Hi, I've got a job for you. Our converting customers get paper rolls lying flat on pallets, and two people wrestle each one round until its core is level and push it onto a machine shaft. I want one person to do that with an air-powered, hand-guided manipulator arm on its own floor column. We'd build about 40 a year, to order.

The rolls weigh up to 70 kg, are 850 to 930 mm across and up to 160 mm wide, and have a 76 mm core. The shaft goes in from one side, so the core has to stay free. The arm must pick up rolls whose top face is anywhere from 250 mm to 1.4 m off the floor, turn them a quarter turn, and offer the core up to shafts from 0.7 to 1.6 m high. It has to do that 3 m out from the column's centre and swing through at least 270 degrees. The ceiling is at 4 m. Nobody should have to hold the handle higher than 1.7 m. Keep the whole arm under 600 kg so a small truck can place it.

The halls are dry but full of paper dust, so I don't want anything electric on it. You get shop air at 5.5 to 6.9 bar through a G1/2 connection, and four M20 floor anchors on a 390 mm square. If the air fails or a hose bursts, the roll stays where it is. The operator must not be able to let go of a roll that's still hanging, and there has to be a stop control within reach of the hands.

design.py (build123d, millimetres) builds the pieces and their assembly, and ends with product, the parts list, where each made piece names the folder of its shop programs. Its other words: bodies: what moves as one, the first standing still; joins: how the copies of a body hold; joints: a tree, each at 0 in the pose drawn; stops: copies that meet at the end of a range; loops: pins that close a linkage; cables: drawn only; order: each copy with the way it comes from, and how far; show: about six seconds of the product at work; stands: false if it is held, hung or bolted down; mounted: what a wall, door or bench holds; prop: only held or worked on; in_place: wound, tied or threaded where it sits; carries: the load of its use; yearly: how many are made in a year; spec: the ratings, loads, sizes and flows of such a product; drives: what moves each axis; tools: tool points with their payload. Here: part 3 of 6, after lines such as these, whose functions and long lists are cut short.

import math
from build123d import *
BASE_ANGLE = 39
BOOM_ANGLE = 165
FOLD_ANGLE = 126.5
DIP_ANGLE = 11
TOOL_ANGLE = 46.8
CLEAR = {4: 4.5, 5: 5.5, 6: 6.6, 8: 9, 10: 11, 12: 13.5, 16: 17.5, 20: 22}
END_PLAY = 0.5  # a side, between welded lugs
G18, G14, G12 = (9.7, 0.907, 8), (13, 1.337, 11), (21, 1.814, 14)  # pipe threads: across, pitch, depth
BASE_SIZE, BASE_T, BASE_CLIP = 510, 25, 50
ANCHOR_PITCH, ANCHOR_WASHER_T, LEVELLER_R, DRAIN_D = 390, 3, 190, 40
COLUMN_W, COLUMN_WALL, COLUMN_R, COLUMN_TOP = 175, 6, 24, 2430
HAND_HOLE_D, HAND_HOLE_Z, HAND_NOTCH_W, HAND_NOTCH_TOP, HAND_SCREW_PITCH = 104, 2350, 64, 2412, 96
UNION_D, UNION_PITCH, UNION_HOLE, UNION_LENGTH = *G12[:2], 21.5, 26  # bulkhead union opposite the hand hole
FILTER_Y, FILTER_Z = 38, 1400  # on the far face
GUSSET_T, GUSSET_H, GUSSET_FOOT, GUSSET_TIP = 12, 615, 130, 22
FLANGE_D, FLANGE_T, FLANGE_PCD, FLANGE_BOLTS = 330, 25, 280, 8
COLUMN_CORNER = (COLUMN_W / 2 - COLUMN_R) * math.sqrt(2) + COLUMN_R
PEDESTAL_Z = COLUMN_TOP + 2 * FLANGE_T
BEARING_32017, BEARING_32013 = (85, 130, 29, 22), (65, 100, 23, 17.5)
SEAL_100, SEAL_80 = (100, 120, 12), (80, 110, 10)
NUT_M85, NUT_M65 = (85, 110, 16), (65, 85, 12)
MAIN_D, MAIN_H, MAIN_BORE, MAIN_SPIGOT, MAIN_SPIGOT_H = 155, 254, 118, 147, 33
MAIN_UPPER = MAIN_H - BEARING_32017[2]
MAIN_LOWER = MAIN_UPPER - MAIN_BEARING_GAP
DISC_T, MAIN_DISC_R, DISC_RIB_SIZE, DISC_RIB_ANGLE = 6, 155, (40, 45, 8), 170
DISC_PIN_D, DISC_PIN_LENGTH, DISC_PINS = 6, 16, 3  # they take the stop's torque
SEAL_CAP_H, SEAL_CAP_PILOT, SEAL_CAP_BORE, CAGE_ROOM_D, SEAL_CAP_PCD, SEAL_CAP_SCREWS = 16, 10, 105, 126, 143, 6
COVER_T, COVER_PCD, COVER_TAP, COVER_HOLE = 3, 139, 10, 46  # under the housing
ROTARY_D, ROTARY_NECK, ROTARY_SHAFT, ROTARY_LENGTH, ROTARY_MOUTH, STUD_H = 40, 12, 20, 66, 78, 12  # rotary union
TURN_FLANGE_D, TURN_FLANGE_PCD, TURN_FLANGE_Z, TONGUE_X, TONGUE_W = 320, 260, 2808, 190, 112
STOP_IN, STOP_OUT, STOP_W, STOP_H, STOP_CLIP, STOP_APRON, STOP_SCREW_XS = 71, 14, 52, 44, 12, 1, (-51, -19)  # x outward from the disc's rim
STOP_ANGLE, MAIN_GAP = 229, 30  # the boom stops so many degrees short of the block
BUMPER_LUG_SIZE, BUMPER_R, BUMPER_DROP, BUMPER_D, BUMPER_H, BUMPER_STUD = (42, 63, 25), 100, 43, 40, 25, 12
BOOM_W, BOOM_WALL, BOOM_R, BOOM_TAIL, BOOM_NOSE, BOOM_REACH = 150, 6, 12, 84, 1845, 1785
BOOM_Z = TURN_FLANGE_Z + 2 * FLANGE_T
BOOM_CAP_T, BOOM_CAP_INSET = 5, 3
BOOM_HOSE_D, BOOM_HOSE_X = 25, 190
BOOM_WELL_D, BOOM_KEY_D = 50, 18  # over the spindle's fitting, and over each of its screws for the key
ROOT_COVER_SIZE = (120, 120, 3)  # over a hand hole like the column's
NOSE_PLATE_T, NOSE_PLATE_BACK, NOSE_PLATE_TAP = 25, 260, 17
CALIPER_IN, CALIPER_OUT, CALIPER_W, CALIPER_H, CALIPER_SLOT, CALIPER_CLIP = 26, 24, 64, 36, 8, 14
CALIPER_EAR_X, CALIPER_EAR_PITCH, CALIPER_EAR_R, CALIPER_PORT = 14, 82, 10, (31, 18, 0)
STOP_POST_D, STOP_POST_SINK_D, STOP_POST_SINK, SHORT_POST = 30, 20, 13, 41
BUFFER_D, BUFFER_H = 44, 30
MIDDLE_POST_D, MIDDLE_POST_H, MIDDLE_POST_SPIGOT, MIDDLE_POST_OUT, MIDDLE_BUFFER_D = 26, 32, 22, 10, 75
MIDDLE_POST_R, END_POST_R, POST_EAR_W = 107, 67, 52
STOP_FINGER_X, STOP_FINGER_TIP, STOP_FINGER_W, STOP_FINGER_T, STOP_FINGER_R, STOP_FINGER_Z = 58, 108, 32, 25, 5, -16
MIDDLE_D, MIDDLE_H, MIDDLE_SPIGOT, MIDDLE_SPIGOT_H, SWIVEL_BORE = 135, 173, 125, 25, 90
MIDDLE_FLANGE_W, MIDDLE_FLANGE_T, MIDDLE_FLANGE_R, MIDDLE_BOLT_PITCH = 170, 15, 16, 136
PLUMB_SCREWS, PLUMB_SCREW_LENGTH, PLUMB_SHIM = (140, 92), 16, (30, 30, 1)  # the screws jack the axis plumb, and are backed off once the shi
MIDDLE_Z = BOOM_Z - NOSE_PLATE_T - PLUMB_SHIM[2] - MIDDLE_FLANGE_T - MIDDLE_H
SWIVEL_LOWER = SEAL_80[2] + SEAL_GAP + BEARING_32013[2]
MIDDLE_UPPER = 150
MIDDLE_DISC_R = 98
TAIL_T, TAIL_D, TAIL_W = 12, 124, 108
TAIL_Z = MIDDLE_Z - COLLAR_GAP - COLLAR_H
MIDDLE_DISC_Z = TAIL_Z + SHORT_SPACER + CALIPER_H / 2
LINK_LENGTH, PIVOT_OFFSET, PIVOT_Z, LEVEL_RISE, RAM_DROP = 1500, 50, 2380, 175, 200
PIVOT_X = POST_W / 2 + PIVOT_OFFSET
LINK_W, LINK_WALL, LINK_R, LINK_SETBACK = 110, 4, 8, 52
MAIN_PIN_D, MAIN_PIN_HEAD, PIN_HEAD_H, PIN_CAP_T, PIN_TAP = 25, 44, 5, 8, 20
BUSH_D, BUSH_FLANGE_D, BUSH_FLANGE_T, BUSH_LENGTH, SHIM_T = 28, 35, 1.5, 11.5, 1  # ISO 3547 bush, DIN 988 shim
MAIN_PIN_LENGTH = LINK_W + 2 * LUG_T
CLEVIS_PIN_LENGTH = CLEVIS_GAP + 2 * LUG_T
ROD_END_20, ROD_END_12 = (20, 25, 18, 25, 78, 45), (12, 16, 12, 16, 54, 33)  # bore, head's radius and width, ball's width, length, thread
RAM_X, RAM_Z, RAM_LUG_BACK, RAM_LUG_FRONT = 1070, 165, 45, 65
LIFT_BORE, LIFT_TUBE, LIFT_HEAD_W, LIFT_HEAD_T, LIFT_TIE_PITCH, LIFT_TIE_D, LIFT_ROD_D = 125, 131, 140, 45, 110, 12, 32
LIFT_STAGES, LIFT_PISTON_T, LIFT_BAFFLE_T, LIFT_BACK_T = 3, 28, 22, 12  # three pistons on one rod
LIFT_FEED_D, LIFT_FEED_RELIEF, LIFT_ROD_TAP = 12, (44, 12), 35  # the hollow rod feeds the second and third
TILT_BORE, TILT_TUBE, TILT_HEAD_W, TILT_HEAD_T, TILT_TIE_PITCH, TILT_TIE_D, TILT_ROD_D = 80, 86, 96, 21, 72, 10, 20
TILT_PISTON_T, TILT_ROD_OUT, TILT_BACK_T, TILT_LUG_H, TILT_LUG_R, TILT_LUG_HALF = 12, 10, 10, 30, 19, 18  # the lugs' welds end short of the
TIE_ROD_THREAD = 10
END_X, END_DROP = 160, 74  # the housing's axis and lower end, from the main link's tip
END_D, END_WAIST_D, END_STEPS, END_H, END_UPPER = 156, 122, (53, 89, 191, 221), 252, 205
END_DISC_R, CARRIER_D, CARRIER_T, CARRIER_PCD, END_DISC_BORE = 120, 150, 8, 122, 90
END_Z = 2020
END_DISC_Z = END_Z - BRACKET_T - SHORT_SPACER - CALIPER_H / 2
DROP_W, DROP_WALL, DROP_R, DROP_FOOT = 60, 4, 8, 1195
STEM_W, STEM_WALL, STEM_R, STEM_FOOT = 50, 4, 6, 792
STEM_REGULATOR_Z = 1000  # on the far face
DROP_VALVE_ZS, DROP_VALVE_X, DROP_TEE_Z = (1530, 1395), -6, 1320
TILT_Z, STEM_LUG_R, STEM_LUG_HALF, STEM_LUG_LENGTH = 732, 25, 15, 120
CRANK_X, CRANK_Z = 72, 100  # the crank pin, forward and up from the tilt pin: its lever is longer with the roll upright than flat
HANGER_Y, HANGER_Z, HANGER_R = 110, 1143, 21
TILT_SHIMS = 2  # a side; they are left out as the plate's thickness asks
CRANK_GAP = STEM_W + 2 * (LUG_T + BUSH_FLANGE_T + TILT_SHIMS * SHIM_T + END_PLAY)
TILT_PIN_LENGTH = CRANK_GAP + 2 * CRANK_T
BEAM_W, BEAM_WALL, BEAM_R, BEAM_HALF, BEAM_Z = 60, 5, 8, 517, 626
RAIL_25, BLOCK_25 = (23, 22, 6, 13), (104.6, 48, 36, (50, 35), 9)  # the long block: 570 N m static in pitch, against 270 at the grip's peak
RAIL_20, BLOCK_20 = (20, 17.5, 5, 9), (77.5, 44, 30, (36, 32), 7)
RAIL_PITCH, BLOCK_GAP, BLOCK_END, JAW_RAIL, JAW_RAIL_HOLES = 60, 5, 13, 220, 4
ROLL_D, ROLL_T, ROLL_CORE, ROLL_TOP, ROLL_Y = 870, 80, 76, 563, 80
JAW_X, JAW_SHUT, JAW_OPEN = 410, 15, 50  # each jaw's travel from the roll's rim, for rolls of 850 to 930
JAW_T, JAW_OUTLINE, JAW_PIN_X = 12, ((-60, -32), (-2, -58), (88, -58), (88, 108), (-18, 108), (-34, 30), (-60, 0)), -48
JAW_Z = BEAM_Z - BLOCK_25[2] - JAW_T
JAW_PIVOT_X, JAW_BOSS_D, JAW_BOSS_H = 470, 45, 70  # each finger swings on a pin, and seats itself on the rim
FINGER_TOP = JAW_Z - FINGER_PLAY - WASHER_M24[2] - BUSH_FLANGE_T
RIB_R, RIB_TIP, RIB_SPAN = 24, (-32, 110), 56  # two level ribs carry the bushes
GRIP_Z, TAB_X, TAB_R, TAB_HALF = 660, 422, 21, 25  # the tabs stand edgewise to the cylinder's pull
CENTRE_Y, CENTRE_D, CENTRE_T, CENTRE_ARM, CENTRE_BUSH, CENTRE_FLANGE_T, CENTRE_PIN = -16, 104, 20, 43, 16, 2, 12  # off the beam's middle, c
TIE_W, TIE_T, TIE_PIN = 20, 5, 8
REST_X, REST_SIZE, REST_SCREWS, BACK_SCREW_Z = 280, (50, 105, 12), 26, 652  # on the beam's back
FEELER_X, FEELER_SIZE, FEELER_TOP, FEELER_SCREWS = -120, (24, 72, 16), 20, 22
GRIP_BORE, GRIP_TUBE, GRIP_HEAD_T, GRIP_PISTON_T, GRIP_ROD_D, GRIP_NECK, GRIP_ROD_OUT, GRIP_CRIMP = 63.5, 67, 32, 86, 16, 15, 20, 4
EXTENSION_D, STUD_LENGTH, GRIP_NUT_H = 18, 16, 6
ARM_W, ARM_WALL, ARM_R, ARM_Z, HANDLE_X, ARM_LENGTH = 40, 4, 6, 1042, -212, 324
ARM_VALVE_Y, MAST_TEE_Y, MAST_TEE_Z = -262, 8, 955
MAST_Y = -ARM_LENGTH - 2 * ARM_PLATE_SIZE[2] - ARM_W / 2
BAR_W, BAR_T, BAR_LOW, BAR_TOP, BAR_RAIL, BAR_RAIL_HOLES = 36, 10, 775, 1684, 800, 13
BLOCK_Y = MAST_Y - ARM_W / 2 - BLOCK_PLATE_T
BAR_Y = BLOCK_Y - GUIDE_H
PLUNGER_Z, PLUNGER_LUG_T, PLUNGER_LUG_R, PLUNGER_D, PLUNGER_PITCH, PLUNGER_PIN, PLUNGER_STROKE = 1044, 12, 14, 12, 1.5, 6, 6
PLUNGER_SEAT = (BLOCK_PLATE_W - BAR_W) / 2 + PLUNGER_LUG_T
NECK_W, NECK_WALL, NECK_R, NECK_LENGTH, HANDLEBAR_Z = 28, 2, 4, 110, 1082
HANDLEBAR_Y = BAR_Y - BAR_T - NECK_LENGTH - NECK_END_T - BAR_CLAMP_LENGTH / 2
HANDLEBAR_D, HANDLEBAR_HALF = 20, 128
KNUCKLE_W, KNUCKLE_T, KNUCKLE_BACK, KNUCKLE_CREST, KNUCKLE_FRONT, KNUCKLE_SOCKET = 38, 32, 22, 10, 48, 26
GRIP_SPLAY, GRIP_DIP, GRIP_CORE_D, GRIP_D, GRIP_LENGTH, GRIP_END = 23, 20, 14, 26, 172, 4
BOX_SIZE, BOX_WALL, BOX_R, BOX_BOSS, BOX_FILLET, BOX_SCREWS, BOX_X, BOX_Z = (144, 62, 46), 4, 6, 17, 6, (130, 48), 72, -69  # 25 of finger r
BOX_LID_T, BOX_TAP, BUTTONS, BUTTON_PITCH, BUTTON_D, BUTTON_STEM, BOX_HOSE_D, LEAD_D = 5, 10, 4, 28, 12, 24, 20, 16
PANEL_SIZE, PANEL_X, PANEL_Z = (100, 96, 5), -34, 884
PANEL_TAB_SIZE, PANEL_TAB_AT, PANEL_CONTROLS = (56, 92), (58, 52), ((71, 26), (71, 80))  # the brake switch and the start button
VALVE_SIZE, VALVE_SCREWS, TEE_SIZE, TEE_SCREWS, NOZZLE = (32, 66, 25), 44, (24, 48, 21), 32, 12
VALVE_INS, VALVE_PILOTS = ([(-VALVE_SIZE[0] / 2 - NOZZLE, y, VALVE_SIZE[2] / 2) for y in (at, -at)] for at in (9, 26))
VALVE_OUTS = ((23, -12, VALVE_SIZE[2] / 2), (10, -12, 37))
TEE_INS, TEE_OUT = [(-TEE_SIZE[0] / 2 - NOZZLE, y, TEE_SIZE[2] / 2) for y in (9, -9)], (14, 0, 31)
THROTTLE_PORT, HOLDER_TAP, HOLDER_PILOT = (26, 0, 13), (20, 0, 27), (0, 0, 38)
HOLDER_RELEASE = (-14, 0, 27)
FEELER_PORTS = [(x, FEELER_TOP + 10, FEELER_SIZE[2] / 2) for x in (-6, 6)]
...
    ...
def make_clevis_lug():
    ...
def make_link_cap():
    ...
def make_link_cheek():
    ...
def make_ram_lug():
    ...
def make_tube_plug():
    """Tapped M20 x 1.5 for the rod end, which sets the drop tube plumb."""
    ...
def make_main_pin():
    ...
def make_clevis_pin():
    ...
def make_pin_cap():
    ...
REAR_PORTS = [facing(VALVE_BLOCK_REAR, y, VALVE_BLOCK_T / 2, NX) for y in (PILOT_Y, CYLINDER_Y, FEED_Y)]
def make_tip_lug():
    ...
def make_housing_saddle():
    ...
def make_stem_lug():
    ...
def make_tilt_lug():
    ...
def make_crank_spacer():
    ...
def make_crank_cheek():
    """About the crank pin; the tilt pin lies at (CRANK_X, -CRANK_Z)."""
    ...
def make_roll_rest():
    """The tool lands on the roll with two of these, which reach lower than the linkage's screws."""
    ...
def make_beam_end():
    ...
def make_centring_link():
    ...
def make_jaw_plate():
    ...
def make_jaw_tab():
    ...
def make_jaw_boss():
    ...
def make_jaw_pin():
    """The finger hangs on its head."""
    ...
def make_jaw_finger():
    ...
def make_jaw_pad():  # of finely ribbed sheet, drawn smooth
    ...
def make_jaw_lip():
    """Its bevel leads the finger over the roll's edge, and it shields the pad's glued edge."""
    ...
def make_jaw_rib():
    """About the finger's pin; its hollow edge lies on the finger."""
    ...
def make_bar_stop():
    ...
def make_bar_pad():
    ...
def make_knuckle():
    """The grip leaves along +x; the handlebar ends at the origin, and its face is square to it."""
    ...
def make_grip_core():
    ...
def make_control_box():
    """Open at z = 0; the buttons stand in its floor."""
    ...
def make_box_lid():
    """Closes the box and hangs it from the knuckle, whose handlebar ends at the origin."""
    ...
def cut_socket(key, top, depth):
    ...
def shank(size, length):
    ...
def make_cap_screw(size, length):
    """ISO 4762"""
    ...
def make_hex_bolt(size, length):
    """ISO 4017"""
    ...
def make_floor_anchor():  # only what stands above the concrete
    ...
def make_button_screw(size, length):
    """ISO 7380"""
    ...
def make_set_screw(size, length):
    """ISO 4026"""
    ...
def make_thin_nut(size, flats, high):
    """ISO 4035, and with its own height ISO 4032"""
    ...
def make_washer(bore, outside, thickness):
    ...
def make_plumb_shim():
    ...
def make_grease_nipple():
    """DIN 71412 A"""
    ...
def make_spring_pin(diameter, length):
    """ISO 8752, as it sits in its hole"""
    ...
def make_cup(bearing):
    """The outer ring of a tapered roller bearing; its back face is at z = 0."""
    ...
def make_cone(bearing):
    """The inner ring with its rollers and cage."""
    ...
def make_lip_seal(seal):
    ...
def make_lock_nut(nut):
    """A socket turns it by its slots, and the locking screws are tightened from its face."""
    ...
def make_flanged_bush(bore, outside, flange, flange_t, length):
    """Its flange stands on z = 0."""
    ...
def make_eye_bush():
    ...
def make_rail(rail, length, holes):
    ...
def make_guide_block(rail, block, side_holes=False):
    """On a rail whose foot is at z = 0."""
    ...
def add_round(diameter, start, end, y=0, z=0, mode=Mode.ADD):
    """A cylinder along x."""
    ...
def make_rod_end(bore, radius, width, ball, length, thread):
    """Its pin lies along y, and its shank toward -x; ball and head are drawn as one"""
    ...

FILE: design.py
# ---------------------------------------------------------------- bought cylinders, along x from the rear face
def make_cylinder_head(width, thickness, tie_pitch, tie_d, port, rod_d=0):
    """A square end with its port on the +y side; without a rod it is the rear cap, tapped for the tie rods and the back plate."""
    with BuildPart() as part:
        with BuildSketch(Plane.YZ):
            RectangleRounded(width, width, 6)
        extrude(amount=thickness)
        cut_bores([facing(thickness / 2, width / 2, 0, Y)], port[0], port[2] + 2)
        cut_bores([facing(thickness / 2, width / 2, 0, Y)], 0.6 * port[0], width / 4)
        add_round(0.5 * port[0], thickness / 2, 0 if rod_d else thickness, width / 4 + 4, mode=Mode.SUBTRACT)
        cut_bores([facing(0, y, z, NX) for y, z in grid(tie_pitch, tie_pitch)], CLEAR[tie_d] if rod_d else tie_d, thickness)
        if rod_d:
            add_round(rod_d + 0.1, 0, thickness, mode=Mode.SUBTRACT)
    return part.part


LIFT_CAP_HOLES = [facing(LIFT_HEAD_T / 2 + x, LIFT_HEAD_W / 2, z, Y) for x, z in VALVE_BLOCK_HOLES]


def make_lift_cap():
    """Tapped beside its port for the valve block"""
    with BuildPart() as part:
        add(make_cylinder_head(LIFT_HEAD_W, LIFT_HEAD_T, LIFT_TIE_PITCH, LIFT_TIE_D, G12))
        cut_tapped(LIFT_CAP_HOLES, 6, LIFT_CAP_TAP)
    return part.part


def make_cylinder_barrel(tube, bore, length):
    with BuildPart() as part:
        add_round(tube, 0, length)
        add_round(bore, 0, length, mode=Mode.SUBTRACT)
    return part.part


def baffle_ports():
    return [facing(x + LIFT_BAFFLE_T / 2, LIFT_TUBE / 2 - 1, 0, Y) for x in LIFT_BAFFLES]


def make_lift_barrel():
    """Each baffle lies flush in a seam of the tube; its port lets the stage behind it breathe."""
    with BuildPart() as part:
        add(make_cylinder_barrel(LIFT_TUBE, LIFT_BORE, LIFT_BARREL))
        for x in LIFT_BAFFLES:
            middle, front = x + LIFT_BAFFLE_T / 2, x + LIFT_BAFFLE_T
            add_round(LIFT_TUBE + 1, middle - 1, middle + 1, mode=Mode.SUBTRACT)
            add_round(LIFT_TUBE - 1, x, front)
            add_round(LIFT_ROD_D + 0.1, x, front, mode=Mode.SUBTRACT)
            add_round(LIFT_FEED_RELIEF[0], front - LIFT_FEED_RELIEF[1], front, mode=Mode.SUBTRACT)
            add_round(7, x, middle, LIFT_TUBE / 2 - G14[2] - 4, mode=Mode.SUBTRACT)
        with Locations(*baffle_ports()):
            Cylinder(10, 2, align=ON_XY, mode=Mode.SUBTRACT)
        cut_bores(baffle_ports(), G14[0], G14[2] + 2)
    return part.part


def make_tie_rod(diameter, length):
    """With its nut; it is screwed into the cap at x = 0."""
    with BuildPart() as part:
        add_round(diameter, -TIE_ROD_THREAD, length + diameter * 2 / 3)
        with BuildSketch(Plane.YZ.offset(length)):
            RegularPolygon(0.75 * diameter, 6, major_radius=False)
        extrude(amount=diameter / 2)
    return part.part


def make_lift_rod():
    """From the back of its first piston. Air passes along it and out behind each further piston."""
    with BuildPart() as part:
        add_round(LIFT_ROD_D, 0, LIFT_ROD_END)
        for k in range(LIFT_STAGES):
            add_round(LIFT_BORE - 0.1, k * LIFT_STAGE, k * LIFT_STAGE + LIFT_PISTON_T)
        add_round(LIFT_FEED_D, 0, (LIFT_STAGES - 1) * LIFT_STAGE, mode=Mode.SUBTRACT)
        cut_bores([facing(k * LIFT_STAGE - LIFT_FEED_RELIEF[1] / 2, 0, LIFT_ROD_D / 2, Z) for k in range(1, LIFT_STAGES)], 8, LIFT_ROD_D)
        cut_bores([facing(LIFT_ROD_END, 0, 0, X)], ROD_END_20[0], LIFT_ROD_TAP)
    return part.part


def make_tilt_rod():
    with BuildPart() as part:
        add_round(TILT_ROD_D, 0, TILT_ROD_END)
        add_round(TILT_BORE - 0.1, 0, TILT_PISTON_T)
        cut_bores([facing(TILT_ROD_END, 0, 0, X)], 12, PIN_TAP)
    return part.part


def make_grip_end(rod_d=0):
    """A round end with its port on top and a spigot for the barrel; without a rod it is the rear cap, with a tapped neck."""
    mouth = [facing(GRIP_HEAD_T / 2, 0, GRIP_TUBE / 2 + 0.5, Z)]
    with BuildPart() as part:
        add_round(GRIP_BORE, 0, GRIP_HEAD_T)
        add_round(GRIP_TUBE + 1, *((GRIP_CRIMP, GRIP_HEAD_T) if rod_d else (0, GRIP_HEAD_T - GRIP_CRIMP)))
        add_round(5, GRIP_HEAD_T / 2, 0 if rod_d else GRIP_HEAD_T, z=GRIP_TUBE / 2 - G14[2] - 3, mode=Mode.SUBTRACT)
        cut_bores(mouth, G14[0], G14[2] + 3)
        cut_bores(mouth, 22, 2.5)
        if rod_d:
            add_round(rod_d + 0.1, 0, GRIP_HEAD_T, mode=Mode.SUBTRACT)
        else:
            add_round(32, -GRIP_NECK, 0)
            cut_bores([facing(-GRIP_NECK, 0, 0, NX)], 12, PIN_TAP)
    return part.part


def make_grip_rod():
    end = GRIP_BARREL + GRIP_HEAD_T + GRIP_ROD_OUT
    with BuildPart() as part:
        add_round(GRIP_BORE - 0.1, 0, GRIP_PISTON_T)
        add_round(GRIP_ROD_D, 0, end)
        add_round(12, end, end + STUD_LENGTH)
    return part.part


# ---------------------------------------------------------------- bought air parts
def make_caliper():
    """The disc's rim is at x = 0, its middle plane at z = 0."""
    with BuildPart() as part:
        with BuildSketch(Plane.XY.offset(-CALIPER_H / 2)) as outline:
            with Locations(((CALIPER_OUT - CALIPER_IN) / 2, 0)):
                Rectangle(CALIPER_IN + CALIPER_OUT, CALIPER_W)
            chamfer(outline.vertices().group_by(Axis.X)[0], CALIPER_CLIP)
            with Locations((CALIPER_EAR_X, 0)):
                SlotCenterToCenter(CALIPER_EAR_PITCH, 2 * CALIPER_EAR_R, rotation=90)
        extrude(amount=CALIPER_H)
        Cylinder(21, CALIPER_H + 8)
        with Locations((2, 0, 0)):
            Box(2 * CALIPER_IN, 2 * CALIPER_W, CALIPER_SLOT, align=(Align.MAX, Align.CENTER, Align.CENTER), mode=Mode.SUBTRACT)
        cut_holes(caliper_ears(0), 8.5, CALIPER_H, -CALIPER_H / 2)
        add_round(9, CALIPER_OUT, CALIPER_PORT[0])
        with Locations(facing(*CALIPER_PORT, NY)):
            Cylinder(5.5, 25, align=ON_XY)
    return part.part


def make_buffer(outside, post):
    """Stretched 3% over its post."""
    bore = 0.97 * post / 2
    return turned(stepped(0, (outside, BUFFER_H)), [(bore, 0), (bore, BUFFER_H)])


def make_bumper():
    return turned([*shank(10, BUMPER_STUD), (5, 0), (BUMPER_D / 2, 0), (BUMPER_D / 2, BUMPER_H - 2), (BUMPER_D / 2 - 2, BUMPER_H)])


def make_grommet(hole, bore, wall):
    """Without a bore it is a plug."""
    return turned([(hole / 2 - 0.3, -wall - 3), (hole / 2 + 0.5, -wall), (hole / 2, -wall), (hole / 2, 0), (hole / 2 + 2.5, 0), (hole / 2 + 2.5, 2)], [(bore / 2, -wall - 3), (bore / 2, 2)])

def make_bulkhead_union():
    """Its thread points to -z, through the wall."""
    with BuildPart() as part:
        with BuildSketch():
            RegularPolygon(13.5, 6, major_radius=False)
        extrude(amount=12)
        Cylinder(UNION_D / 2, UNION_LENGTH, align=(Align.CENTER, Align.CENTER, Align.MAX))
        cut_holes([(0, 0)], 12, UNION_LENGTH + 12, -UNION_LENGTH)
    return part.part


def stub(port):
    """The outline of a pipe thread that points to -z."""
    return [*shank(port[0], port[2] - 1), (port[0] / 2, 0)]


def make_pipe_stud(shaft=0):
    """A G1/2 stud with a hexagon; with a shaft it is the rotary union's rotor."""
    with BuildPart() as part:
        with BuildSketch():
            RegularPolygon(13.5, 6, major_radius=False)
        extrude(amount=STUD_H - 2)
        revolve(section([*stub(G12), (ROTARY_SHAFT / 2, 0), (ROTARY_SHAFT / 2, STUD_H + shaft)]), Axis.Z)
        cut_holes([(0, 0)], 12, G12[2] + STUD_H + shaft, -G12[2])
    return part.part


def make_rotary_housing():
    middle = ROTARY_LENGTH / 2 + ROTARY_NECK
    return turned(stepped(ROTARY_NECK, (ROTARY_D, ROTARY_LENGTH), (ROTARY_SHAFT, ROTARY_MOUTH)), stepped(ROTARY_NECK, (ROTARY_SHAFT + 0.1, middle + END_PLAY), (12, ROTARY_MOUTH), bore=True))


def make_breather():
    return turned([*stub(G14), (8.5, 0), (8.5, 5), (7, 5), (6, 9)])


def make_hose_clip(diameter):
    """A screw-on saddle with its tie; the hose runs along x."""
    centre = CLIP_RISE + diameter / 2
    with BuildPart() as part:
        Box(*CLIP_BASE, align=ON_XY)
        with Locations((CLIP_TIE_X, 0, 0)):
            Box(5, CLIP_BASE[1], centre, align=ON_XY)
        add_round(diameter + 3, CLIP_TIE_X - 2.5, CLIP_TIE_X + 2.5, z=centre)
        add_round(diameter + 0.4, CLIP_TIE_X - 2.5, CLIP_TIE_X + 2.5, z=centre, mode=Mode.SUBTRACT)
        cut_holes([(0, 0)], CLEAR[4], CLIP_BASE[2])
    return part.part


def make_cable_tie(diameter):
    """Drawn tight into a sleeve that runs along z."""
    with BuildPart() as part:
        Cylinder(diameter / 2 + 0.5, 5)
        with Locations((diameter / 2 + 2, 0, 0)):
            Box(5, 6, 7)
        Cylinder(diameter / 2 - 1, 5, mode=Mode.SUBTRACT)
    return part.part


def make_line_cock():
    """In a tube that runs along z, with its knob toward +x."""
    with BuildPart() as part:
        Cylinder(LINE_FITTING_D / 2, LINE_COCK_LENGTH)
        Box(20, 18, 22)
        add_round(12, 0, 22)
        Cylinder(LINE_TUBE_D / 2, LINE_COCK_LENGTH, mode=Mode.SUBTRACT)
    return part.part


def make_line_elbow():
    """With its corner at the origin, one leg toward -z and one toward +x."""
    with BuildPart() as part:
        for diameter, mode in ((LINE_FITTING_D, Mode.ADD), (LINE_TUBE_D, Mode.SUBTRACT)):
            add_round(diameter, -diameter / 2 - 1, LINE_ELBOW_LEG, mode=mode)
            Cylinder(diameter / 2 - 0.5, LINE_ELBOW_LEG, align=(Align.CENTER, Align.CENTER, Align.MAX), mode=mode)
    return part.part


def make_throttle():
    """A banjo elbow with its thread toward -z and its tube toward +x; a piloted check valve in it has its port on top, and the throttle's screw lies over the tube, a release screw behind."""
    with BuildPart() as part:
        revolve(section([*stub(G18), (9.5, 0), (9.5, 33), (5, 33), (5, HOLDER_PILOT[2])]), Axis.Z)
        add_round(16, 0, *THROTTLE_PORT)
        add_round(9, 0, *HOLDER_TAP)
        add_round(8, 0, *HOLDER_RELEASE)
    return part.part


def make_holding_valve():
    """A banjo elbow with a piloted check valve in it, the pilot's port on top, a second tube on the hose's side of the check, and a release screw behind."""
    with BuildPart() as part:
        revolve(section([*stub(G14), (9.5, 0), (9.5, 33), (5, 33), (5, HOLDER_PILOT[2])]), Axis.Z)
        add_round(16, 0, *THROTTLE_PORT)
        add_round(9, 0, *HOLDER_TAP)
        add_round(8, 0, *HOLDER_RELEASE)
    return part.part


def add_valve_block(size, nozzles):
    """A block on z = 0, long in y, with push-in nozzles (mouth, diameter) along x."""
    Box(*size, align=ON_XY)
    for (x, y, z), diameter in nozzles:
        add_round(diameter, x, 0, y, z)


def make_pilot_valve():
    """The valves share one body: inlets and pilots on one side, and two elbows toward -y; ports without a hose exhaust or are plugged."""
    with BuildPart() as part:
        add_valve_block(VALVE_SIZE, [*[(port, 13) for port in VALVE_INS], *[(port, 9) for port in VALVE_PILOTS]])
        with Locations((0, 0, VALVE_SIZE[2] / 2)):
            Cylinder(9, VALVE_SIZE[1] + 16, rotation=(90, 0, 0))
        side, front = VALVE_OUTS
        add_round(10, 0, side[0], 2, side[2])
        with Locations((front[0], 2, 0)):
            Cylinder(5, front[2], align=ON_XY)
        with Locations(*[facing(*port, Y) for port in VALVE_OUTS]):
            Cylinder(6.5, 22, align=ON_XY)
        cut_holes([(0, y) for y in row(2, VALVE_SCREWS)], CLEAR[4], VALVE_SIZE[2])
    return part.part


def make_manifold():
    with BuildPart() as part:
        add_valve_block(TEE_SIZE, [(port, 14) for port in TEE_INS])
        Cylinder(5, TEE_OUT[2], align=ON_XY)
        add_round(13, -7, TEE_OUT[0], z=TEE_OUT[2])
        cut_holes([(0, y) for y in row(2, TEE_SCREWS)], CLEAR[4], TEE_SIZE[2])
    return part.part


def make_terminal():
    """Each tube of the sleeve is plugged to one of a lead's; the bundles enter by glands."""
    with BuildPart() as part:
        add_valve_block(TERMINAL_SIZE, [(port, LEAD_D + 4) for port in TERMINAL_PORTS])
        cut_holes([(0, y) for y in row(2, VALVE_SCREWS)], CLEAR[4], TERMINAL_SIZE[2])
    return part.part


def make_feeler():
    """On z = 0, about its screws; the stem points to -y."""
    with BuildPart() as part:
        with Locations((0, FEELER_TOP, 0)):
            Box(*FEELER_SIZE, align=(Align.CENTER, Align.MAX, Align.MIN))
        with Locations(*[facing(*port, NY) for port in FEELER_PORTS]):
            Cylinder(4.5, NOZZLE, align=ON_XY)
        with Locations(facing(0, ROLL_TOP - BACK_SCREW_Z, FEELER_SIZE[2] / 2, Y)):
            Cone(5, 7, 4, align=ON_XY)
            Cylinder(4, BACK_SCREW_Z - ROLL_TOP - FEELER_TOP, align=ON_XY)
        cut_holes([(0, y) for y in row(2, FEELER_SCREWS)], CLEAR[4], FEELER_SIZE[2])
    return part.part


def make_regulator(width, screws, bowl=0):
    """On z = 0, ports along x, bonnet toward +y, a gauge in front and, with a filter, a bowl below and the shut-off valve at the inlet, toward +x."""
    with BuildPart() as part:
        Box(width, 36, width - 6, align=ON_XY)
        add_round(16, -width / 2 - 12, width / 2 + 12, 9, width / 2 - 3)
        with Locations(facing(0, 18, width / 2 - 3, Y)):
            Cylinder(width / 2 - 6, KNOB_AT - 18, align=ON_XY)
            Cylinder(KNOB_STEM_D / 2, KNOB_AT - 18 + KNOB_STEM, align=ON_XY)
        with Locations((0, 0, width - 6)):
            Cylinder(screws / 2 - 4.5, 8, align=ON_XY)
        if bowl:
            with Locations(facing(0, -18, width / 2 - 3, NY)):
                Cylinder(width / 2 - 7, bowl - 10, align=ON_XY)
                Cylinder(6, bowl, align=ON_XY)
            add_round(30, width / 2, FILTER_INLET, 0, width / 2 - 3)
            add_round(UNION_D, FILTER_INLET - 14, FILTER_INLET, 0, width / 2 - 3, Mode.SUBTRACT)
            with Locations((FILTER_INLET - 28, 0, width / 2 + 15)):
                Box(14, 50, 8)
        cut_holes([(x, 0) for x in row(2, screws)], CLEAR[4], width)
    return part.part


def make_regulator_knob():
    return turned([(13, 0), (13, 16), (10, 20)], [(KNOB_STEM_D / 2, 0), (KNOB_STEM_D / 2, KNOB_STEM), (0, KNOB_STEM), (0, 20)])


def add_plate_valve(width):
    """A body that two screws hold on the valve block; its ports and their O-rings are underneath"""
    Box(width, *PLATE_VALVE_SIZE[1:], align=ON_XY)
    cut_holes([(0, y) for y in row(2, PLATE_VALVE_SCREWS)], CLEAR[5], PLATE_VALVE_SIZE[2])


def make_balance_valve():
    """The pilots for up and down come from -x; the exhaust port lies on top, between the two throttles."""
    high = PLATE_VALVE_SIZE[2]
    with BuildPart() as part:
        add_plate_valve(PLATE_VALVE_SIZE[0])
        for x, y, z in BALANCE_PILOTS:
            add_round(9, x, 0, y, z)
        with Locations(*[(0, y, high) for y in row(2, 36)]):
            Cylinder(4, 8, align=ON_XY)
        cut_holes([(0, 0)], G14[0], -G14[2] - 2, high)
    return part.part


def make_lift_regulator():
    with BuildPart() as part:
        add_plate_valve(LIFT_REGULATOR_W)
        Cylinder(22, 2 * PLATE_VALVE_SIZE[2], align=ON_XY)
    return part.part


def make_blocking_valve():
    """The float paddle's pilot comes from -x, to an elbow on top."""
    x, y, z = BLOCKER_PILOT
    with BuildPart() as part:
        add_plate_valve(PLATE_VALVE_SIZE[0])
        with Locations((0, y, 0)):
            Cylinder(5.5, z + 6, align=ON_XY)
        add_round(9, x, 0, y, z)
    return part.part


def add_port_stub():
    """A G1/4 thread toward -z, under a hexagon."""
    with BuildSketch() as hexagon:
        RegularPolygon(PORT_HEXAGON[0] / 2, 6, major_radius=False)
    extrude(hexagon.sketch, PORT_HEXAGON[1])
    revolve(section(stub(G14)), Axis.Z)


def make_port_valve(mouths=(), nozzle=9):
    """Screwed into a port of the valve block; its push-in nozzles stand on its end."""
    with BuildPart() as part:
        add_port_stub()
        with Locations((0, 0, PORT_HEXAGON[1])):
            Cylinder(PORT_VALVE_D / 2, PORT_VALVE_LENGTH - PORT_HEXAGON[1], align=ON_XY)
        for x, y in mouths:
            with Locations((x, y, PORT_VALVE_LENGTH)):
                Cylinder(nozzle / 2, NOZZLE, align=ON_XY)
    return part.part


def make_reservoir():
    with BuildPart() as part:
        add_port_stub()
        revolve(section([(G14[0] / 2, 0), (G14[0] / 2, RESERVOIR_NECK), *stepped(RESERVOIR_NECK, (RESERVOIR_D, RESERVOIR_NECK + RESERVOIR_LENGTH), lead=3)]), Axis.Z)
    return part.part


def make_bleed_valve():
    """While its button is pressed, it lets the lift cylinder's air out through an orifice."""
    with BuildPart() as part:
        add_port_stub()
        with Locations((0, 0, PORT_HEXAGON[1])):
            Cylinder(BLEED_BUTTON_D / 2, BLEED_BUTTON_H, align=ON_XY)
    return part.part


def make_gallery_plug():
    """DIN 908"""
    with BuildPart() as part:
        revolve(section([*stub(G14), (9, 0), (9, 3)]), Axis.Z)
        cut_socket(6, 3, 7)
    return part.part


def make_button():
    """A three-way valve that goes in from the front, with a white paddle that reaches up toward the grip."""
    with BuildPart() as part:
        with Locations((0, 10, 0)):
            Box(19, 42, 6, align=ON_XY)
        fillet(part.edges().filter_by(Axis.Z), 3)
        Cylinder(BUTTON_D / 2, BUTTON_STEM, align=(Align.CENTER, Align.CENTER, Align.MAX))
    return part.part


def make_stop_button():
    return turned([(BUTTON_D / 2, -BUTTON_STEM), (BUTTON_D / 2, 0), (9, 0), (9, 10), (15, 10), (15, 15), (12, 19), (6, 21)])


def make_start_button():
    return turned([(BUTTON_D / 2, -BUTTON_STEM), (BUTTON_D / 2, 0), (9.5, 0), (9.5, 6), (7, 6), (7, 9)])


def make_plunger():
    """The body of an index plunger; the slide bar's edge is at z = 0."""
    with BuildPart() as part:
        with BuildSketch(Plane.XY.offset(PLUNGER_SEAT)):
            RegularPolygon(7, 6, major_radius=False)
        extrude(amount=5)
        with Locations((0, 0, 1)):
            Cylinder(PLUNGER_D / 2, PLUNGER_SEAT - 1, align=ON_XY)
        cut_holes([(0, 0)], PLUNGER_PIN + 0.1, PLUNGER_SEAT + 5)
    return part.part


def make_plunger_pin():
    knob, pin = PLUNGER_SEAT + 5, PLUNGER_PIN / 2
    return turned([(pin - 0.5, 1 - PLUNGER_STROKE), (pin, 1.5 - PLUNGER_STROKE), (pin, knob), (7, knob), (7, knob + 8), (12.5, knob + 13), (12.5, knob + 17), (9, knob + 20)])


def make_hand_grip():
    core = 0.97 * GRIP_CORE_D / 2
    return turned([(GRIP_D / 2, 0), (GRIP_D / 2, GRIP_LENGTH - 4), (GRIP_D / 2 - 4, GRIP_LENGTH)], [(core, 0), (core, GRIP_LENGTH - GRIP_END), (0, GRIP_LENGTH - GRIP_END), (0, GRIP_LENGTH)])


def make_paper_roll():
    return disc(ROLL_D, ROLL_CORE, ROLL_T)


# ---------------------------------------------------------------- where the links stand
def pair(place, gap, thickness, along=X):
    """Two upright plates, one on each side of a gap about y = 0; their x points along, their y up or down."""
    return [place * facing(0, y, 0, NY, along) for y in (gap / 2 + thickness, -gap / 2)]


def outward(place, width):
    """The two outer faces of what is that wide about y = 0."""
    return [place * facing(0, width / 2, 0, Y), place * facing(0, -width / 2, 0, NY)]


def spots(place, holes, z=0):
    return [place * Pos(x, y, z) for x, y in holes]


def under(place, holes, z=0):
    return [spot * FLIP for spot in spots(place, holes, z)]


FLIP = Rot(180, 0, 0)
BASE = Rot(0, 0, BASE_ANGLE)
PEDESTAL = BASE * Pos(0, 0, PEDESTAL_Z)
STOP = Rot(0, 0, STOP_ANGLE) * Pos(MAIN_DISC_R, 0, MAIN_DISC_Z)
BOOM = Rot(0, 0, BOOM_ANGLE)
HUB = BOOM * Pos(0, 0, PEDESTAL_Z)
UNION = BASE * facing(COLUMN_W / 2, 0, HAND_HOLE_Z, X)
ROTARY = Pos(0, 0, MAIN_SPINDLE_LOW) * FLIP
COVER = PEDESTAL * Pos(0, 0, -MAIN_SPIGOT_H - COVER_T)
BUMPERS = outward(BOOM * Pos(BUMPER_R, 0, TURN_FLANGE_Z - BUMPER_DROP), BUMPER_LUG_SIZE[2])
ROOT_CAP = BOOM * facing(-BOOM_TAIL, 0, BOOM_Z + BOOM_W / 2, NX)
NOSE = BOOM * Pos(BOOM_REACH, 0, 0)
MIDDLE = NOSE * Pos(0, 0, MIDDLE_Z)
POST = NOSE * Rot(0, 0, FOLD_ANGLE)
POST_TOP = POST * Pos(0, 0, MIDDLE_Z)
TAIL = POST * Rot(0, 0, 90)
ROOT, LEVEL_ROOT, RAM_ROOT = (POST * Pos(PIVOT_X, 0, PIVOT_Z + rise) for rise in (0, LEVEL_RISE, -RAM_DROP))
LINK, LEVEL, RAM = ROOT * Rot(0, DIP_ANGLE, 0), LEVEL_ROOT * Rot(0, DIP_ANGLE, 0), RAM_ROOT * Rot(0, RAM_DIP, 0)
RAM_TIP = LINK * Pos(RAM_X, 0, -RAM_Z)
LINK_TIP = LINK * Pos(LINK_LENGTH, 0, 0)
LEVEL_ENDS = [LEVEL * Rot(0, 0, 180), LEVEL * Pos(LINK_LENGTH, 0, 0)]
LIFT_CAP = RAM * Pos(LIFT_CAP_AT, 0, 0)
LIFT_HEAD = LIFT_CAP * Pos(LIFT_HEAD_T + LIFT_BARREL, 0, 0)
LIFT_TUBE_AT = LIFT_CAP * Pos(LIFT_HEAD_T, 0, 0)
ROD_ENDS = [*LEVEL_ENDS, RAM * Pos(RAM_NOW, 0, 0)]
TIP = LINK_TIP * Rot(0, -DIP_ANGLE, 0)
LEVEL_TIP = TIP * Pos(0, 0, LEVEL_RISE)
END_FACE = TIP * facing(PIVOT_OFFSET, 0, 0, X, Y)
END = TIP * Pos(END_X, 0, -END_DROP)
SPINDLE = END * Rot(0, 0, TOOL_ANGLE)
TOOL = SPINDLE * Pos(0, 0, -END_Z)
TILT = TOOL * Pos(0, 0, TILT_Z) * Rot(0, 0, -90)
CRANK_TIP = TILT * Pos(CRANK_X, 0, CRANK_Z)
HANGER = TOOL * Pos(0, -HANGER_Y, HANGER_Z) * Rot(0, 0, -90)
TILTER = HANGER * Rot(0, 90 + math.degrees(math.asin((HANGER_Y - CRANK_X) / TILT_SHUT)), 0)
TILT_CAP = TILTER * Pos(TILT_CAP_AT, 0, 0)
TILT_HEAD = TILT_CAP * Pos(TILT_HEAD_T + TILT_BARREL, 0, 0)
TILT_EYE = TILTER * Pos(TILT_SHUT, 0, 0)
JAWS = [TOOL * Rot(0, 0, turn) for turn in (0, 180)]
RIMS = [TOOL * Pos(0, ROLL_Y, 0) * Rot(0, 0, turn) for turn in (0, 180)]
JAW_PIVOTS = [rim * Pos(JAW_PIVOT_X, 0, 0) for rim in RIMS]
GRIP_EYES = [rim * Pos(TAB_X, 0, GRIP_Z) for rim in RIMS]
TABS = [TOOL * facing(side * TAB_X, ROLL_Y + ROD_END_12[3] / 2, GRIP_Z, Y, Z) for side in (1, -1)]
RESTS = [TOOL * facing(side * REST_X, BEAM_W / 2, ROLL_TOP + REST_SIZE[1] / 2, Y, NX) for side in (1, -1)]
FEELER = TOOL * facing(FEELER_X, BEAM_W / 2, BACK_SCREW_Z, Y, NX)
JAW_PLATES = [TOOL * Pos(JAW_X, 0, JAW_Z), TOOL * facing(-JAW_X, 0, JAW_Z + JAW_T, NZ, NX)]
GRIP_CAP = TOOL * Pos(GRIP_REAR - GRIP_NECK, ROLL_Y, GRIP_Z) * Rot(0, 0, 180)
GRIP_HEAD = GRIP_CAP * Pos(GRIP_HEAD_T + GRIP_BARREL, 0, 0)
CENTRE = TOOL * Pos(0, CENTRE_Y, JAW_Z)
TIES = [CENTRE * Rot(0, 0, turn) * Pos(CENTRE_PIN_X, CENTRE_PIN_Y, -END_PLAY - TIE_T) * Rot(0, 0, TIE_ANGLE) for turn in (0, 180)]
HANDLE = TOOL * Pos(HANDLE_X, 0, 0)
MAST = HANDLE * Pos(0, MAST_Y, 0)
BLOCK_PLATE = HANDLE * facing(0, BLOCK_Y, 0, Y, NX)
BAR = HANDLE * facing(0, BAR_Y, 0, Y, NX)
PLUNGER = HANDLE * facing(-BAR_W / 2, BAR_Y - BAR_T / 2, PLUNGER_Z, NX)
PANEL = HANDLE * facing(PANEL_X, BAR_Y - BAR_T, PANEL_Z, NY)
PANEL_FACE = PANEL * Pos(0, 0, PANEL_SIZE[2])
TERMINAL = PANEL_FACE * Pos(*PANEL_TERMINAL, 0)
HANDLEBAR = HANDLE * Pos(0, HANDLEBAR_Y, HANDLEBAR_Z)
GRIPS = HANDLEBAR * Rot(GRIP_DIP, 0, 0)
KNUCKLES = [GRIPS * Rot(0, turn, 0) * Pos(HANDLEBAR_HALF, 0, 0) * Rot(0, 0, GRIP_SPLAY - 90) for turn in (0, 180)]
BOXES = [knuckle * facing(BOX_X, KNUCKLE_W / 2, down * BOX_Z, NY) for knuckle, down in zip(KNUCKLES, (1, -1))]
BOX_LIDS = [KNUCKLES[0] * facing(0, KNUCKLE_W / 2 + BOX_LID_T, 0, NY), KNUCKLES[1] * facing(0, KNUCKLE_W / 2, 0, Y)]
CONTROLS = [box * Pos(x, 0, BOX_SIZE[2]) * Rot(0, 0, turn) for box, turn in zip(BOXES, (0, 180)) for x in row(BUTTONS, BUTTON_PITCH)]
SWITCHES = spots(PANEL_FACE, PANEL_CONTROLS)
CALIPERS = [BOOM * Pos(MAIN_DISC_R, 0, MAIN_DISC_Z), TAIL * Pos(MIDDLE_DISC_R, 0, MIDDLE_DISC_Z), END * Pos(END_DISC_R, 0, END_DISC_Z - END_Z)]
TILT_VALVE, GRIP_VALVE = (TOOL * facing(DROP_VALVE_X, -DROP_W / 2, z, NY) for z in DROP_VALVE_ZS)
RELEASE_TIMER, INTERLOCK_VALVE = (TOOL * facing(DROP_VALVE_X, DROP_W / 2, z, Y) for z in DROP_VALVE_ZS)
RUN_VALVE = HANDLE * facing(ARM_W / 2, ARM_VALVE_Y, ARM_Z, X, Z)
FRONT_VALVES, BACK_VALVES = [TILT_VALVE, GRIP_VALVE], [RELEASE_TIMER, INTERLOCK_VALVE]
MANIFOLDS = [TOOL * facing(DROP_VALVE_X, -DROP_W / 2, DROP_TEE_Z, NY), HANDLE * facing(ARM_W / 2, MAST_Y + MAST_TEE_Y, MAST_TEE_Z, X, NY)]
REGULATORS = [TOOL * facing(0, STEM_W / 2, STEM_REGULATOR_Z, Y, NZ), PANEL_FACE * Pos(*PANEL_REGULATOR, 0)]
FILTER = BASE * facing(COLUMN_W / 2, FILTER_Y, FILTER_Z, X)
TRUNK_CLIPS = [
    *[BOOM * Pos(x, BOOM_CLIP_Y, BOOM_Z + BOOM_W) for x in BOOM_CLIP_XS],
    *[LINK * Pos(x, LINK_CLIP_Y, LINK_W / 2) for x in LINK_CLIP_XS],
    *[TOOL * facing(-DROP_W / 2, DROP_CLIP_Y, z, NX, NZ) for z in DROP_CLIP_ZS],
]
SLEEVE_CLIPS = [HANDLE * facing(0, ARM_CLIP_Y, ARM_Z + ARM_W / 2, Z, NY), *[HANDLE * facing(0, BAR_Y - BAR_T, z, NY, NZ) for z in BAR_CLIP_ZS]]
LINE_COCK, LINE_ELBOW = TOOL * Pos(LINE_X, 0, LINE_COCK_Z), TOOL * facing(LINE_X, 0, LINE_ELBOW_Z, Z, Y)
MIDDLE_POST, END_POST = TAIL * Pos(0, MIDDLE_POST_R, TAIL_Z), END * facing(-END_POST_R, 0, 0, NZ)
NIPPLES = [PEDESTAL * MAIN_NIPPLE, MIDDLE * MIDDLE_NIPPLE, END * END_NIPPLE]
THROTTLES = [end * facing(TILT_HEAD_T / 2, TILT_HEAD_W / 2, 0, Y, NX) for end in (TILT_CAP, TILT_HEAD)]
HOLDING_VALVES = [end * Pos(GRIP_HEAD_T / 2, 0, GRIP_TUBE / 2 - 2) for end in (GRIP_CAP, GRIP_HEAD)]
VALVE_BLOCK = LIFT_CAP * facing(LIFT_HEAD_T / 2, LIFT_HEAD_W / 2, 0, Y)
BALANCE_VALVE, LIFT_REGULATOR, BLOCKING_VALVE = (VALVE_BLOCK * Pos(x, 0, VALVE_BLOCK_T) for x in (BALANCE_X, LIFT_REGULATOR_X, BLOCKER_X))
DUMP_VALVE, SENSING_VALVE, CHECK_VALVE = (VALVE_BLOCK * port for port in REAR_PORTS)
BREATHERS = [*[LIFT_TUBE_AT * port for port in baffle_ports()], LIFT_HEAD * facing(LIFT_HEAD_T / 2, LIFT_HEAD_W / 2, 0, Y)]
MAIN_PINS = [LINK * facing(0, MAIN_PIN_LENGTH / 2, 0, NY), LINK_TIP * facing(0, MAIN_PIN_LENGTH / 2, 0, NY, NX)]
TILT_PIN, CRANK_PIN = (place * facing(0, -TILT_PIN_LENGTH / 2, 0, Y) for place in (TILT, CRANK_TIP))
CLEVISES = [LEVEL_ROOT, LEVEL_TIP, RAM, RAM_TIP, TILTER]
CLEVIS_PINS = [place * facing(0, CLEVIS_PIN_LENGTH / 2, 0, NY) for place in CLEVISES]
PIN_ENDS = [*[pin * Pos(0, 0, MAIN_PIN_LENGTH) for pin in MAIN_PINS], TILT_PIN * Pos(0, 0, TILT_PIN_LENGTH)]
KEEPERS = [*[pin * Pos(0, 0, CLEVIS_PIN_LENGTH) for pin in CLEVIS_PINS], CRANK_PIN * Pos(0, 0, TILT_PIN_LENGTH)]


if __name__ == "__main__":
    gusset, root_lug, clevis_lug, link_cheek, link_cap, ram_lug = make_gusset(), make_root_lug(), make_clevis_lug(), make_link_cheek(), make_link_cap(), make_ram_lug()
    tube_plug, main_pin, clevis_pin, pin_cap, tip_lug, housing_saddle = make_tube_plug(), make_main_pin(), make_clevis_pin(), make_pin_cap(), make_tip_lug(), make_housing_saddle()
    long_spacer, short_spacer, crank_spacer, stem_lug, tilt_lug, crank_cheek = make_long_spacer(), make_short_spacer(), make_crank_spacer(), make_stem_lug(), make_tilt_lug(), make_crank_cheek()
    beam_end, centring_link, jaw_plate, jaw_finger, jaw_pad, jaw_rib, jaw_boss = make_beam_end(), make_centring_link(), make_jaw_plate(), make_jaw_finger(), make_jaw_pad(), make_jaw_rib(), make_jaw_boss()
    bar_stop, knuckle, grip_core, control_box, box_lid = make_bar_stop(), make_knuckle(), make_grip_core(), make_control_box(), make_box_lid()
    main_cup, main_cone, cup, cone, seal, lock_nut = make_cup(BEARING_32017), make_cone(BEARING_32017), make_cup(BEARING_32013), make_cone(BEARING_32013), make_lip_seal(SEAL_80), make_lock_nut(NUT_M65)
    bush, eye_bush, rod_end, grip_eye = make_flanged_bush(MAIN_PIN_D, BUSH_D, BUSH_FLANGE_D, BUSH_FLANGE_T, BUSH_LENGTH), make_eye_bush(), make_rod_end(*ROD_END_20), make_rod_end(*ROD_END_12)
    jaw_rail, jaw_block, handle_block = make_rail(RAIL_25, JAW_RAIL, JAW_RAIL_HOLES), make_guide_block(RAIL_25, BLOCK_25, side_holes=True), make_guide_block(RAIL_20, BLOCK_20)
    jaw_tab, jaw_pin, roll_rest, bar_pad, holding_valve, bumper, plumb_shim = make_jaw_tab(), make_jaw_pin(), make_roll_rest(), make_bar_pad(), make_holding_valve(), make_bumper(), make_plumb_shim()
    caliper, throttle, pilot_valve, manifold, button = make_caliper(), make_throttle(), make_pilot_valve(), make_manifold(), make_button()
    regulator, knob, hand_grip, box_grommet = make_regulator(REGULATOR_W, REGULATOR_SCREWS), make_regulator_knob(), make_hand_grip(), make_grommet(BOX_HOSE_D, LEAD_D, BOX_WALL)
    lift_tie, tilt_tie = make_tie_rod(LIFT_TIE_D, LIFT_BARREL + LIFT_HEAD_T), make_tie_rod(TILT_TIE_D, TILT_BARREL + TILT_HEAD_T)

    main_seats = [Pos(0, 0, MAIN_UPPER), Pos(0, 0, MAIN_LOWER) * FLIP]
    swivel_seats = [place * seat for place, upper in ((MIDDLE, MIDDLE_UPPER), (END, END_UPPER)) for seat in (Pos(0, 0, upper), Pos(0, 0, SWIVEL_LOWER) * FLIP)]
    anchors = spots(BASE, grid(ANCHOR_PITCH, ANCHOR_PITCH), BASE_T)
    jaw_lip, trunk_clip, sleeve_clip = make_jaw_lip(), make_hose_clip(TRUNK_D), make_hose_clip(SLEEVE_D)
    finger_bushes = [pivot * face for pivot in JAW_PIVOTS for face in (Pos(0, 0, FINGER_TOP), Pos(0, 0, FINGER_TOP - RIB_SPAN) * FLIP)]
    shims = [face for pivot in (LINK, LINK_TIP) for face in outward(pivot, LINK_W - 2 * SHIM_T)]
    shims += [face for k in range(1, TILT_SHIMS + 1) for face in outward(TILT, CRANK_GAP - 2 * k * SHIM_T)]
    ears = caliper_ears(0)

    assembly = Compound(children=[
        BASE * make_base_plate(),  # Base plate-1
        BASE * make_column(),  # Column-1
        *[BASE * Rot(0, 0, 45 + 90 * k) * facing(COLUMN_CORNER, GUSSET_T / 2, BASE_T, NY) * gusset for k in range(4)],  # Gusset
        BASE * Pos(0, 0, COLUMN_TOP) * make_column_flange(),  # Column flange-1
        *[place * make_set_screw(16, 25) for place in spots(BASE, ring(4, 2 * LEVELLER_R), BASE_T)],  # Levelling screw
        *[place * make_washer(21, 37, ANCHOR_WASHER_T) for place in anchors],  # Anchor washer
        *[place * Pos(0, 0, ANCHOR_WASHER_T) * make_floor_anchor() for place in anchors],  # Anchor bolt
        UNION * make_bulkhead_union(),  # Bulkhead union-1
        UNION * Pos(0, 0, -COLUMN_WALL) * FLIP * make_thin_nut(UNION_D, 27, 6),  # Union nut-1

        PEDESTAL * Pos(0, 0, -FLANGE_T) * make_pedestal_flange(),  # Pedestal flange-1
        PEDESTAL * make_main_housing(),  # Main housing-1
        *[place * make_cap_screw(16, 55) for place in spots(PEDESTAL, FLANGE_HOLES)],  # Pedestal screw
        *[PEDESTAL * seat * main_cup for seat in main_seats],  # Main cup
        *[HUB * seat * main_cone for seat in main_seats],  # Main cone
        PEDESTAL * Pos(0, 0, MAIN_H) * make_main_disc(),  # Main disc-1
        Rot(0, 0, DISC_RIB_ANGLE) * facing((MAIN_D + DISC_RIB_SIZE[0]) / 2 + 1, DISC_RIB_SIZE[2] / 2, PEDESTAL_Z + MAIN_H, NY) * make_disc_rib(),  # Disc rib-1
        *[place * make_spring_pin(DISC_PIN_D, DISC_PIN_LENGTH) for place in spots(PEDESTAL, DISC_PIN_HOLES, MAIN_H + DISC_T - DISC_PIN_LENGTH)],  # Disc pin
        PEDESTAL * Pos(0, 0, MAIN_H + DISC_T) * make_seal_cap(),  # Seal cap-1
        PEDESTAL * Pos(0, 0, MAIN_H + DISC_T + SEAL_100[2] + 1) * FLIP * make_lip_seal(SEAL_100),  # Main seal-1
        *[place * make_cap_screw(6, 35) for place in spots(PEDESTAL, SEAL_CAP_HOLES, MAIN_H + DISC_T + SEAL_CAP_H)],  # Seal cap screw
        STOP * make_stop_block(),  # Stop block-1
        *[place * make_cap_screw(12, 25) for place in under(STOP, [(x, 0) for x in STOP_SCREW_XS], -DISC_T / 2)],  # Stop screw
        HUB * make_main_spindle(),  # Main spindle-1
        HUB * Pos(0, 0, MAIN_LOWER - BEARING_32017[2]) * FLIP * make_lock_nut(NUT_M85),  # Main lock nut-1
        BOOM * Pos(0, 0, TURN_FLANGE_Z) * make_spindle_flange(),  # Spindle flange-1
        *[place * make_cap_screw(16, 45) for place in spots(BOOM, MAIN_HEAD_HOLES, TURN_FLANGE_Z + FLANGE_T)],  # Spindle screw
        BOOM * facing(BUMPER_R, BUMPER_LUG_SIZE[2] / 2, TURN_FLANGE_Z, NY) * make_bumper_lug(),  # Bumper lug-1
        *[place * bumper for place in BUMPERS],  # Bumper
        HUB * Pos(0, 0, MAIN_SPINDLE_HIGH) * make_pipe_stud(),  # Spindle fitting-1
        HUB * ROTARY * make_pipe_stud(ROTARY_LENGTH / 2),  # Union rotor-1
        PEDESTAL * ROTARY * make_rotary_housing(),  # Union housing-1
        COVER * make_grease_cover(),  # Grease cover-1
        COVER * FLIP * make_grommet(COVER_HOLE, ROTARY_D - 1, COVER_T),  # Cover grommet-1
        *[place * make_cap_screw(4, 10) for place in under(COVER, COVER_HOLES)],  # Cover screw
        *[place * make_grease_nipple() for place in NIPPLES],  # Grease nipple

        BOOM * Pos(0, 0, TURN_FLANGE_Z + FLANGE_T) * make_boom_flange(),  # Boom flange-1
        *[place * make_hex_bolt(16, 45) for place in under(BOOM, TURN_FLANGE_HOLES, TURN_FLANGE_Z)],  # Boom bolt
        BOOM * facing(0, 0, BOOM_Z + BOOM_W / 2, X, Y) * make_boom(),  # Boom-1
        ROOT_CAP * make_root_cap(),  # Root cap-1
        ROOT_CAP * Pos(0, 0, BOOM_CAP_T) * make_root_cover(),  # Root cover-1
        *[place * make_button_screw(5, 10) for place in spots(ROOT_CAP, ROOT_COVER_HOLES, BOOM_CAP_T + ROOT_COVER_SIZE[2])],  # Root screw
        *[place * make_grommet(BOOM_KEY_D, 0, BOOM_WALL) for place in spots(BOOM, MAIN_HEAD_HOLES, BOOM_Z + BOOM_W)],  # Boom plug
        BOOM * facing(BOOM_NOSE - BOOM_W / 2, 0, BOOM_Z + BOOM_W / 2, (1, 0, 1), Y) * make_nose_cap(),  # Nose cap-1
        NOSE * Pos(0, 0, BOOM_Z - NOSE_PLATE_T) * make_nose_plate(),  # Nose plate-1
        BOOM * facing(BOOM_HOSE_X, -BOOM_W / 2, BOOM_Z + BOOM_W / 2, NY) * make_grommet(BOOM_HOSE_D, 17, BOOM_WALL),  # Boom grommet-1
        FILTER * make_regulator(FILTER_W, FILTER_SCREWS, 42),  # Filter regulator-1
        FILTER * facing(0, KNOB_AT, FILTER_W / 2 - 3, Y) * knob,  # Filter knob-1
        *[place * make_cap_screw(4, 55) for place in spots(FILTER, [(x, 0) for x in row(2, FILTER_SCREWS)], FILTER_W - 6)],  # Filter screw
        *[place * regulator for place in REGULATORS],  # Regulator
        *[place * facing(0, KNOB_AT, REGULATOR_W / 2 - 3, Y) * knob for place in REGULATORS],  # Regulator knob
        *[place * Pos(x, 0, REGULATOR_W - 6) * make_cap_screw(4, 40) for place in REGULATORS for x in row(2, REGULATOR_SCREWS)],  # Regulator screw
        TILT_VALVE * pilot_valve,  # Tilt valve-1
        GRIP_VALVE * pilot_valve,  # Grip valve-1
        RELEASE_TIMER * pilot_valve,  # Release timer-1
        INTERLOCK_VALVE * pilot_valve,  # Interlock valve-1
        RUN_VALVE * pilot_valve,  # Run valve-1
        *[place * Pos(0, y, VALVE_SIZE[2]) * make_cap_screw(4, 30) for place in [*FRONT_VALVES, *BACK_VALVES, RUN_VALVE] for y in row(2, VALVE_SCREWS)],  # Valve screw
        *[place * manifold for place in MANIFOLDS],  # Manifold
        *[place * Pos(0, y, TEE_SIZE[2]) * make_cap_screw(4, 25) for place in MANIFOLDS for y in row(2, TEE_SCREWS)],  # Manifold screw
        TERMINAL * make_terminal(),  # Tube terminal-1
        *[TERMINAL * Pos(0, y, TERMINAL_SIZE[2]) * make_cap_screw(4, 30) for y in row(2, VALVE_SCREWS)],  # Terminal screw
        *[place * trunk_clip for place in TRUNK_CLIPS],  # Trunk clip
        *[place * sleeve_clip for place in SLEEVE_CLIPS],  # Sleeve clip
        *[TOOL * Plane(tie[:3], z_dir=tie[3]).location * make_cable_tie(SLEEVE_D) for tie in SLEEVE_TIES],  # Cable tie
        LINE_COCK * make_line_cock(),  # Line cock-1
        LINE_ELBOW * make_line_elbow(),  # Line elbow-1
        *[place * Pos(0, 0, CLIP_BASE[2]) * make_button_screw(4, 6) for place in TRUNK_CLIPS + SLEEVE_CLIPS],  # Clip screw

        *[place * caliper for place in CALIPERS],  # Caliper
        *[place * long_spacer for place in spots(CALIPERS[0], ears, CALIPER_H / 2)],  # Long spacer
        *[place * make_cap_screw(8, 130) for place in under(CALIPERS[0], ears, -CALIPER_H / 2)],  # Long caliper screw
        *[place * short_spacer for place in under(CALIPERS[1], ears, -CALIPER_H / 2) + spots(CALIPERS[2], ears, CALIPER_H / 2)],  # Short spacer
        *[place * make_cap_screw(8, 80) for place in spots(CALIPERS[1], ears, CALIPER_H / 2)],  # Caliper screw
        *[place * make_cap_screw(8, 90) for place in under(CALIPERS[2], ears, -CALIPER_H / 2)],  # End caliper screw
        *[place * make_thin_nut(8, 13, 6.8) for place in spots(END, caliper_ears(END_DISC_R))],  # Caliper nut
        MIDDLE_POST * make_middle_stop_post(),  # Middle stop post-1
        MIDDLE_POST * make_buffer(MIDDLE_BUFFER_D, MIDDLE_POST_D),  # Middle buffer-1
        END_POST * make_short_stop_post(),  # Short stop post-1
        END_POST * Pos(0, 0, SHORT_POST - STOP_POST_SINK) * make_cap_screw(12, 40),  # Post screw-1
        END_POST * Pos(0, 0, SHORT_POST - BUFFER_H) * make_buffer(BUFFER_D, STOP_POST_D),  # Buffer-1

        MIDDLE * make_middle_housing(),  # Middle housing-1
        MIDDLE * Pos(0, 0, MIDDLE_H) * make_middle_flange(),  # Middle flange-1
        NOSE * Pos(0, 0, MIDDLE_DISC_Z - DISC_T / 2) * make_middle_disc(),  # Middle disc-1
        MIDDLE * Pos(0, 0, STOP_FINGER_Z) * make_stop_finger(),  # Stop finger-1
        *[place * make_set_screw(12, PLUMB_SCREW_LENGTH) for place in under(MIDDLE, PLUMB_HOLES, MIDDLE_H + MIDDLE_FLANGE_T - PLUMB_SCREW_LENGTH)],  # Plumb screw
        *[place * Rot(0, 0, 90 * k) * plumb_shim for k, place in enumerate(spots(MIDDLE, MIDDLE_HOLES, MIDDLE_H + MIDDLE_FLANGE_T))],  # Plumb shim
        *[place * make_cap_screw(12, 30) for place in under(MIDDLE, MIDDLE_HOLES, MIDDLE_H)],  # Middle screw
        *[seat * cup for seat in swivel_seats],  # Swivel cup
        *[seat * cone for seat in swivel_seats],  # Swivel cone
        *[place * seal for place in (MIDDLE, END)],  # Swivel seal
        *[seat * Pos(0, 0, BEARING_32013[2]) * lock_nut for seat in swivel_seats[::2]],  # Swivel lock nut
        POST_TOP * make_middle_spindle(),  # Middle spindle-1
        TAIL * Pos(0, 0, TAIL_Z - TAIL_T) * make_tail_plate(),  # Tail plate-1
        POST * make_post(),  # Post-1
